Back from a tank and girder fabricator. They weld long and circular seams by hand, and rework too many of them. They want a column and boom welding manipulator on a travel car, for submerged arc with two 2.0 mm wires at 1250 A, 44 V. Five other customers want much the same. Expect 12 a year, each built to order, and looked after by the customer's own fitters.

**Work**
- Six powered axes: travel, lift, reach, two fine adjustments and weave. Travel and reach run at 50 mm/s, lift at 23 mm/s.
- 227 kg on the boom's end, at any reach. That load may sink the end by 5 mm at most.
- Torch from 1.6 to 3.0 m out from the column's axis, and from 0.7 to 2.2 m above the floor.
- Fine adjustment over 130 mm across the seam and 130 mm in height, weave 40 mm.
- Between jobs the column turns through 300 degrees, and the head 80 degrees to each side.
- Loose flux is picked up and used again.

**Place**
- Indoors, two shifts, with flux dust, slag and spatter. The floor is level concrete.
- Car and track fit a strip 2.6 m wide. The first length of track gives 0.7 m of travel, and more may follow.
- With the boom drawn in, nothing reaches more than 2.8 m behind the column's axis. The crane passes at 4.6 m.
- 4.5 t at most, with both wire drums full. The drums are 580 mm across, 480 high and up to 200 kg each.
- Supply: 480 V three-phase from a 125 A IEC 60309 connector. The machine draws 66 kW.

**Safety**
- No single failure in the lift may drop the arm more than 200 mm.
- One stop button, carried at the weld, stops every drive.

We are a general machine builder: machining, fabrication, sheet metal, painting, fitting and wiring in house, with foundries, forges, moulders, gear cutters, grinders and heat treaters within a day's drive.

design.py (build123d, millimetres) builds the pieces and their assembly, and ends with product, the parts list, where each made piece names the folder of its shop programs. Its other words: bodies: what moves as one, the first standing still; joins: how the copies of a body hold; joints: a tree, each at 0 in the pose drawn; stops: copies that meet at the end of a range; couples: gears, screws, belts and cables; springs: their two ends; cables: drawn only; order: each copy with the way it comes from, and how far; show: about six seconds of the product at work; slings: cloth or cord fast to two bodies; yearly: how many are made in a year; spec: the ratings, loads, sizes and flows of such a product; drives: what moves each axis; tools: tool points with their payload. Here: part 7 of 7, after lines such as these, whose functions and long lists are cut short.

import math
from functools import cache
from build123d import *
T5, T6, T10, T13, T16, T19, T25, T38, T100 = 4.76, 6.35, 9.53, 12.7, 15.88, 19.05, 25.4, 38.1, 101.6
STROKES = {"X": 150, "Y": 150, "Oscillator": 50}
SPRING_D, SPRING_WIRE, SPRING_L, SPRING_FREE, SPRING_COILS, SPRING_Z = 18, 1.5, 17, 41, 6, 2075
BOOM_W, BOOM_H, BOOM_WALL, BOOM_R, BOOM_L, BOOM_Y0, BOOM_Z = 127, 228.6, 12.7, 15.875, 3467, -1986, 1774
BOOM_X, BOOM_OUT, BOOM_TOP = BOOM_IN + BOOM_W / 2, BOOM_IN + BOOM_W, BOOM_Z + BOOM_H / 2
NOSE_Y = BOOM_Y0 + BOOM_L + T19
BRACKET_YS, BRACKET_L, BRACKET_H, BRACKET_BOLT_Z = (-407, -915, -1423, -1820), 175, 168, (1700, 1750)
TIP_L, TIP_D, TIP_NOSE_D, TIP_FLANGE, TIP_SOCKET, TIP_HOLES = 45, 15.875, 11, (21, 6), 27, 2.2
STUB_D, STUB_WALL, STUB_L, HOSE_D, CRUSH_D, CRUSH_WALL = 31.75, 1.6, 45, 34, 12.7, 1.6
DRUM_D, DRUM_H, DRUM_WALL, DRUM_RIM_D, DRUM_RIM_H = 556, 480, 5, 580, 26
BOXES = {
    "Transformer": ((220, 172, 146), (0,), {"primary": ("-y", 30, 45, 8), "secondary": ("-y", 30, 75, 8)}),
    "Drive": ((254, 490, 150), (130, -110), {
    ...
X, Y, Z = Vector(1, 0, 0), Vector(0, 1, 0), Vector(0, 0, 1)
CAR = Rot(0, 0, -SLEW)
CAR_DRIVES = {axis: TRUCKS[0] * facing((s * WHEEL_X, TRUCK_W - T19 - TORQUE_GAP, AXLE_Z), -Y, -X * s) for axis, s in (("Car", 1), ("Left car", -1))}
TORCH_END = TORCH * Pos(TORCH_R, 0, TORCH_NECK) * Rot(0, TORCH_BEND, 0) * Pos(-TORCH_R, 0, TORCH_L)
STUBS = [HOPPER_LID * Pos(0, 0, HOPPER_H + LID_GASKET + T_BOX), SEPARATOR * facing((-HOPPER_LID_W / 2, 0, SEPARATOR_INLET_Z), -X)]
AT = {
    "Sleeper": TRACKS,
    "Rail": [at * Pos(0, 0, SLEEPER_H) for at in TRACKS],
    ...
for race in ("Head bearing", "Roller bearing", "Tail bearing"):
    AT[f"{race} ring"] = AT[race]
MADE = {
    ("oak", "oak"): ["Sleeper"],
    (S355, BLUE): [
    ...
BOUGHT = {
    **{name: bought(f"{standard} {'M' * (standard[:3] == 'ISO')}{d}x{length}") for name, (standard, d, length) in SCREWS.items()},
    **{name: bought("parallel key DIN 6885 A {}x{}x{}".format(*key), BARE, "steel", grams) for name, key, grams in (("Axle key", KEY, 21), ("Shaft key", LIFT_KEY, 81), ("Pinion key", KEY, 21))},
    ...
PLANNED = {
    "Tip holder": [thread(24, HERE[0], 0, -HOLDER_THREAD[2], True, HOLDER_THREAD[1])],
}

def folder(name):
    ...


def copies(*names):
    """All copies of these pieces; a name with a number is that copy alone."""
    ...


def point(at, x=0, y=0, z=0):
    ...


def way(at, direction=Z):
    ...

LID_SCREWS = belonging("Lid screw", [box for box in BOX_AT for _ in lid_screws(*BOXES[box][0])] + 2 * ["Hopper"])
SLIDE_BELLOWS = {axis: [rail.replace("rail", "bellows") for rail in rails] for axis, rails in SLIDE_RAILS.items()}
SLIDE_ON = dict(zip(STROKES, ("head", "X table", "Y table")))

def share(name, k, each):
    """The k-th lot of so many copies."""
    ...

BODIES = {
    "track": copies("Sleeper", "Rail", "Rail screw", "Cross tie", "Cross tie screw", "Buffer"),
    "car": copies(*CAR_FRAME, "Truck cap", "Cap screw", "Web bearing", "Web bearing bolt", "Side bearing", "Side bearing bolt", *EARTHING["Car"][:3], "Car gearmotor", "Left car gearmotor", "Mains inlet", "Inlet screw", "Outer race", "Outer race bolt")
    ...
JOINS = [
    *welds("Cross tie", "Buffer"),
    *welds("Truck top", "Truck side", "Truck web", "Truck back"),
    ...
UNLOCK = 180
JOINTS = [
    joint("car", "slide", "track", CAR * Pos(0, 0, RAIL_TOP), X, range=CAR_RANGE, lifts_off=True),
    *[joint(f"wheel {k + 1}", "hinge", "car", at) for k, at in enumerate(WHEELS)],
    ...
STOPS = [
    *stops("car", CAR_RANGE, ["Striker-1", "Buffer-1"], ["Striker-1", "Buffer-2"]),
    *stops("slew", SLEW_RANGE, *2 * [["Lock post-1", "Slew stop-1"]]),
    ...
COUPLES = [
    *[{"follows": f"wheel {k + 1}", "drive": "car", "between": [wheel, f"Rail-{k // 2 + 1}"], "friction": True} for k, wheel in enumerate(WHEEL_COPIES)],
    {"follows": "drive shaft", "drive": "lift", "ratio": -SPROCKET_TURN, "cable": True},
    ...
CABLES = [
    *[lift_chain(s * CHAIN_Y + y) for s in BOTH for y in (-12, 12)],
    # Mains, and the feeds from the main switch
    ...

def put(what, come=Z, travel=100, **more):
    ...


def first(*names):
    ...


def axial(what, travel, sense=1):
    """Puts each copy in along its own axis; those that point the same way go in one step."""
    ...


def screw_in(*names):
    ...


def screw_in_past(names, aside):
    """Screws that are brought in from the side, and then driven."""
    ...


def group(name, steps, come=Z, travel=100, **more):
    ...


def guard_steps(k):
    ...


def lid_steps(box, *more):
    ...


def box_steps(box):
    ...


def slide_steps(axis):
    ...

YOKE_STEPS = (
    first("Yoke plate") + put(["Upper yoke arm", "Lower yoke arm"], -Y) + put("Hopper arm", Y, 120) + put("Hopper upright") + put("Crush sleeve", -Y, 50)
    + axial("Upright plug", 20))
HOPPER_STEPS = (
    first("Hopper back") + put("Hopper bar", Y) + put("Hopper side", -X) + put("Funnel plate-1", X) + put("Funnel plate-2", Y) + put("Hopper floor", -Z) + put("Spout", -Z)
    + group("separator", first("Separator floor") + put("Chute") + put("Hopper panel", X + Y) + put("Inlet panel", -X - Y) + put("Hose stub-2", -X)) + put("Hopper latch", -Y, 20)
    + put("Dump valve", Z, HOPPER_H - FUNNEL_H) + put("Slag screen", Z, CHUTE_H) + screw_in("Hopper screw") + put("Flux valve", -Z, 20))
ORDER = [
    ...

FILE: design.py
    *group("boom drive", first("Boom gearmotor", "Boom output") + axial("Pinion key", 10) + put("Pinion", X, 60) + screw_in("Pinion set screw"), -X, 80), *screw_in("Boom motor bolt"),
    *[step for k in range(1, len(BRACKET_YS) + 1) for step in group(f"bracket {k}", first(f"Bracket leg-{k}") + put(f"Bracket arm-{k}", X), X)], *screw_in("Bracket bolt"),
    *put("Tray"), *screw_in("Tray screw"), *put(share("End bracket", 1, 2)), *screw_in(share("End bracket screw", 1, 4)), *axial("End bracket nut", 15),
    *group("post", first("Post foot") + put("Post") + put("Post gusset") + put("Post arm") + put("Post brace", -Y - Z, 50)),
    *screw_in_past(share("Post bolt", 1, 2), -X * 100), *screw_in_past(share("Post bolt", 2, 2), X * 100),
    *group("bridge", first("Bridge") + put("Bridge foot", -Y) + put("Shelf", -Y), Y), *screw_in("Bridge bolt"),
    *put("Duct", Y, 20), *screw_in("Duct screw"),
    *put("Chain spacer", Y, 20), *put("Chain bar", Y, 20), *screw_in("Chain bar screw"), *put(share("End bracket", 2, 2), Y, 20), *screw_in(share("End bracket screw", 2, 4)),
    *put("Boom cable chain", Z, 60), *put("Lift cable chain", Y, 60), *screw_in("Cable chain screw"),
    *group("swivel", first("Swivel plate") + put("Swivel web", Y) + put("Swivel housing", Y) + axial("Swivel bush", 40), Y), *screw_in("Swivel bolt"),
    *group("yoke", YOKE_STEPS, Y, 150), *put("Spindle", Z, 220), *screw_in("Spindle screw"), *screw_in("Swivel clamp"),
    *[step for axis in STROKES for step in slide_steps(axis)],
    *put("Insulator", Y), *screw_in(share("Stack screw", 4, 4)), *put(["Feeder", "Feed roll"], Y), *screw_in("Feeder screw"),
    *group("torch", first("Torch tube") + axial("Tip holder", 30) + axial("Tip dowel", 10) + put("Current clamp") + screw_in("Pinch screw"), -Z, 40), *screw_in("Torch set screw"), *axial("Cable lug", 10), *screw_in("Lug screw"),
    {"put": copies("Outer liner", "Inner liner"), "in_place": "threaded"}, *axial("Cone insulator", 80), *screw_in("Insulator set screw"),
    *axial("Contact tip", 30), *axial("Union nut", 60), *axial("Flux cone", 80), *screw_in("Cone set screw"),
    *group("hopper", HOPPER_STEPS, Y), *screw_in("Hopper bolt"), *lid_steps("Hopper", *put("Hose stub-1")), *screw_in(LID_SCREWS["Hopper"]),
    *axial("Hose cuff", 40), *axial("Pick-up nozzle", 30),
    *[step for box in BOXES for step in box_steps(box)],
    *put(["Power source", "Power source front"], Z, 20), *put(["Vacuum unit", "Canister"]), *screw_in("Unit bolt"), *axial("Unit nut", 20), *put(["Button station", "Stop button"]), *put("Work clamp", Z, 30),
    *[step for k in (1, 2) for step in put([f"Wire drum-{k}", *share("Drum hoop", k, 2)]) + put(f"Wire coil-{k}", Z, DRUM_H) + put(f"Drum hood-{k}")],
    *put("Spare chain", -Y), *screw_in("Spare chain screw"),
    *put("Transport chain", X, 60),
    *group("stand", first("Stand top") + put("Stand leg", -Z) + put("Stand runner", -Z) + put("Stand bar", way(CAR, Y))),
    *[step for k in (1, 2) for step in group(f"guard {k}", guard_steps(k))],
]

product = {
    "name": "Column and boom welding manipulator",
    "yearly": 12,
    "pieces": {
        **{name: {"folder": folder(name), "material": material, "finish": finish, **({"threads": PLANNED[name]} if name in PLANNED else {})} for (material, finish), names in MADE.items() for name in names},
        **BOUGHT,
    },
    "bodies": BODIES,
    "joins": JOINS,
    "joints": JOINTS,
    "stops": STOPS,
    "couples": COUPLES,
    "slings": [[bellows, on, f"{axis} table"] for axis, on in SLIDE_ON.items() for bellows in SLIDE_BELLOWS[axis]],
    "springs": [{"copy": "Pawl spring-1", "from": ["pawl", point(AT["Pawl spring"][0])], "to": ["saddle", point(AT["Pawl spring"][0], z=SPRING_L)]}],
    "cables": CABLES,
    "order": ORDER,
    "drives": [
        *[{"joint": "car", "by": [f"{axis} gearmotor-1", f"{axis} output-1"], "rated": 1800, "peak": 3200, "speed": 50, "brake": True} for axis in CAR_DRIVES],
        {"joint": "lift", "by": ["Lift gearmotor-1", "Lift output-1"], "rated": 11000, "peak": 20000, "speed": 23, "brake": True},
        {"joint": "boom", "by": ["Boom gearmotor-1", "Boom output-1"], "rated": 2700, "peak": 4800, "speed": 50, "brake": True},
        *[{"joint": axis, "by": [f"{axis} motor-1", f"{axis} screw-1"], "rated": 900, "peak": 1800, "speed": 100 if axis == "Oscillator" else 17, "brake": axis == "Y"} for axis in STROKES],
        {"joint": "feed roll", "by": ["Feeder-1", "Feed roll-1"], "rated": 14, "peak": 28, "speed": 450, "brake": False},
    ],
    "tools": [
        {"on": "Swivel plate-1", "at": [BOOM_X, NOSE_Y + T13, BOOM_Z], "payload_kg": 227},
        {"on": "Contact tip-1", "at": point(TORCH_END, z=TIP_L), "payload_kg": 2},
    ],
    "show": [
        {"move": {"lock": UNLOCK, "clamp": UNLOCK}, "seconds": 0.2},
        {"move": {"slew": 20, "swivel": -24}, "seconds": 0.9},
        {"move": {"lock": 0, "clamp": 0}, "seconds": 0.2},
        {"move": {"lift": -650, "boom": 1100, "car": -300}, "seconds": 1.6},
        {"move": {"X": 40, "Y": -50}, "seconds": 0.4},
        *[{"move": {"car": -300 + 100 * k, "Oscillator": 20 * (-1) ** k, "feed roll": 180 * k}, "seconds": 0.3, "steady": True} for k in range(1, 7)],
        {"move": {"lift": 0, "boom": 0, "X": 0, "Y": 0, "Oscillator": 0}, "seconds": 1.2},
    ],
    "spec": {"grams": 3750000, "volts": 480, "watts": 66000,
             "flows": [{"of": "air", "bar": 0.1, "in": point(STUBS[1], z=STUB_L - 5), "out": point(STUBS[0], z=STUB_L - 5), "bore": 25}]},
}
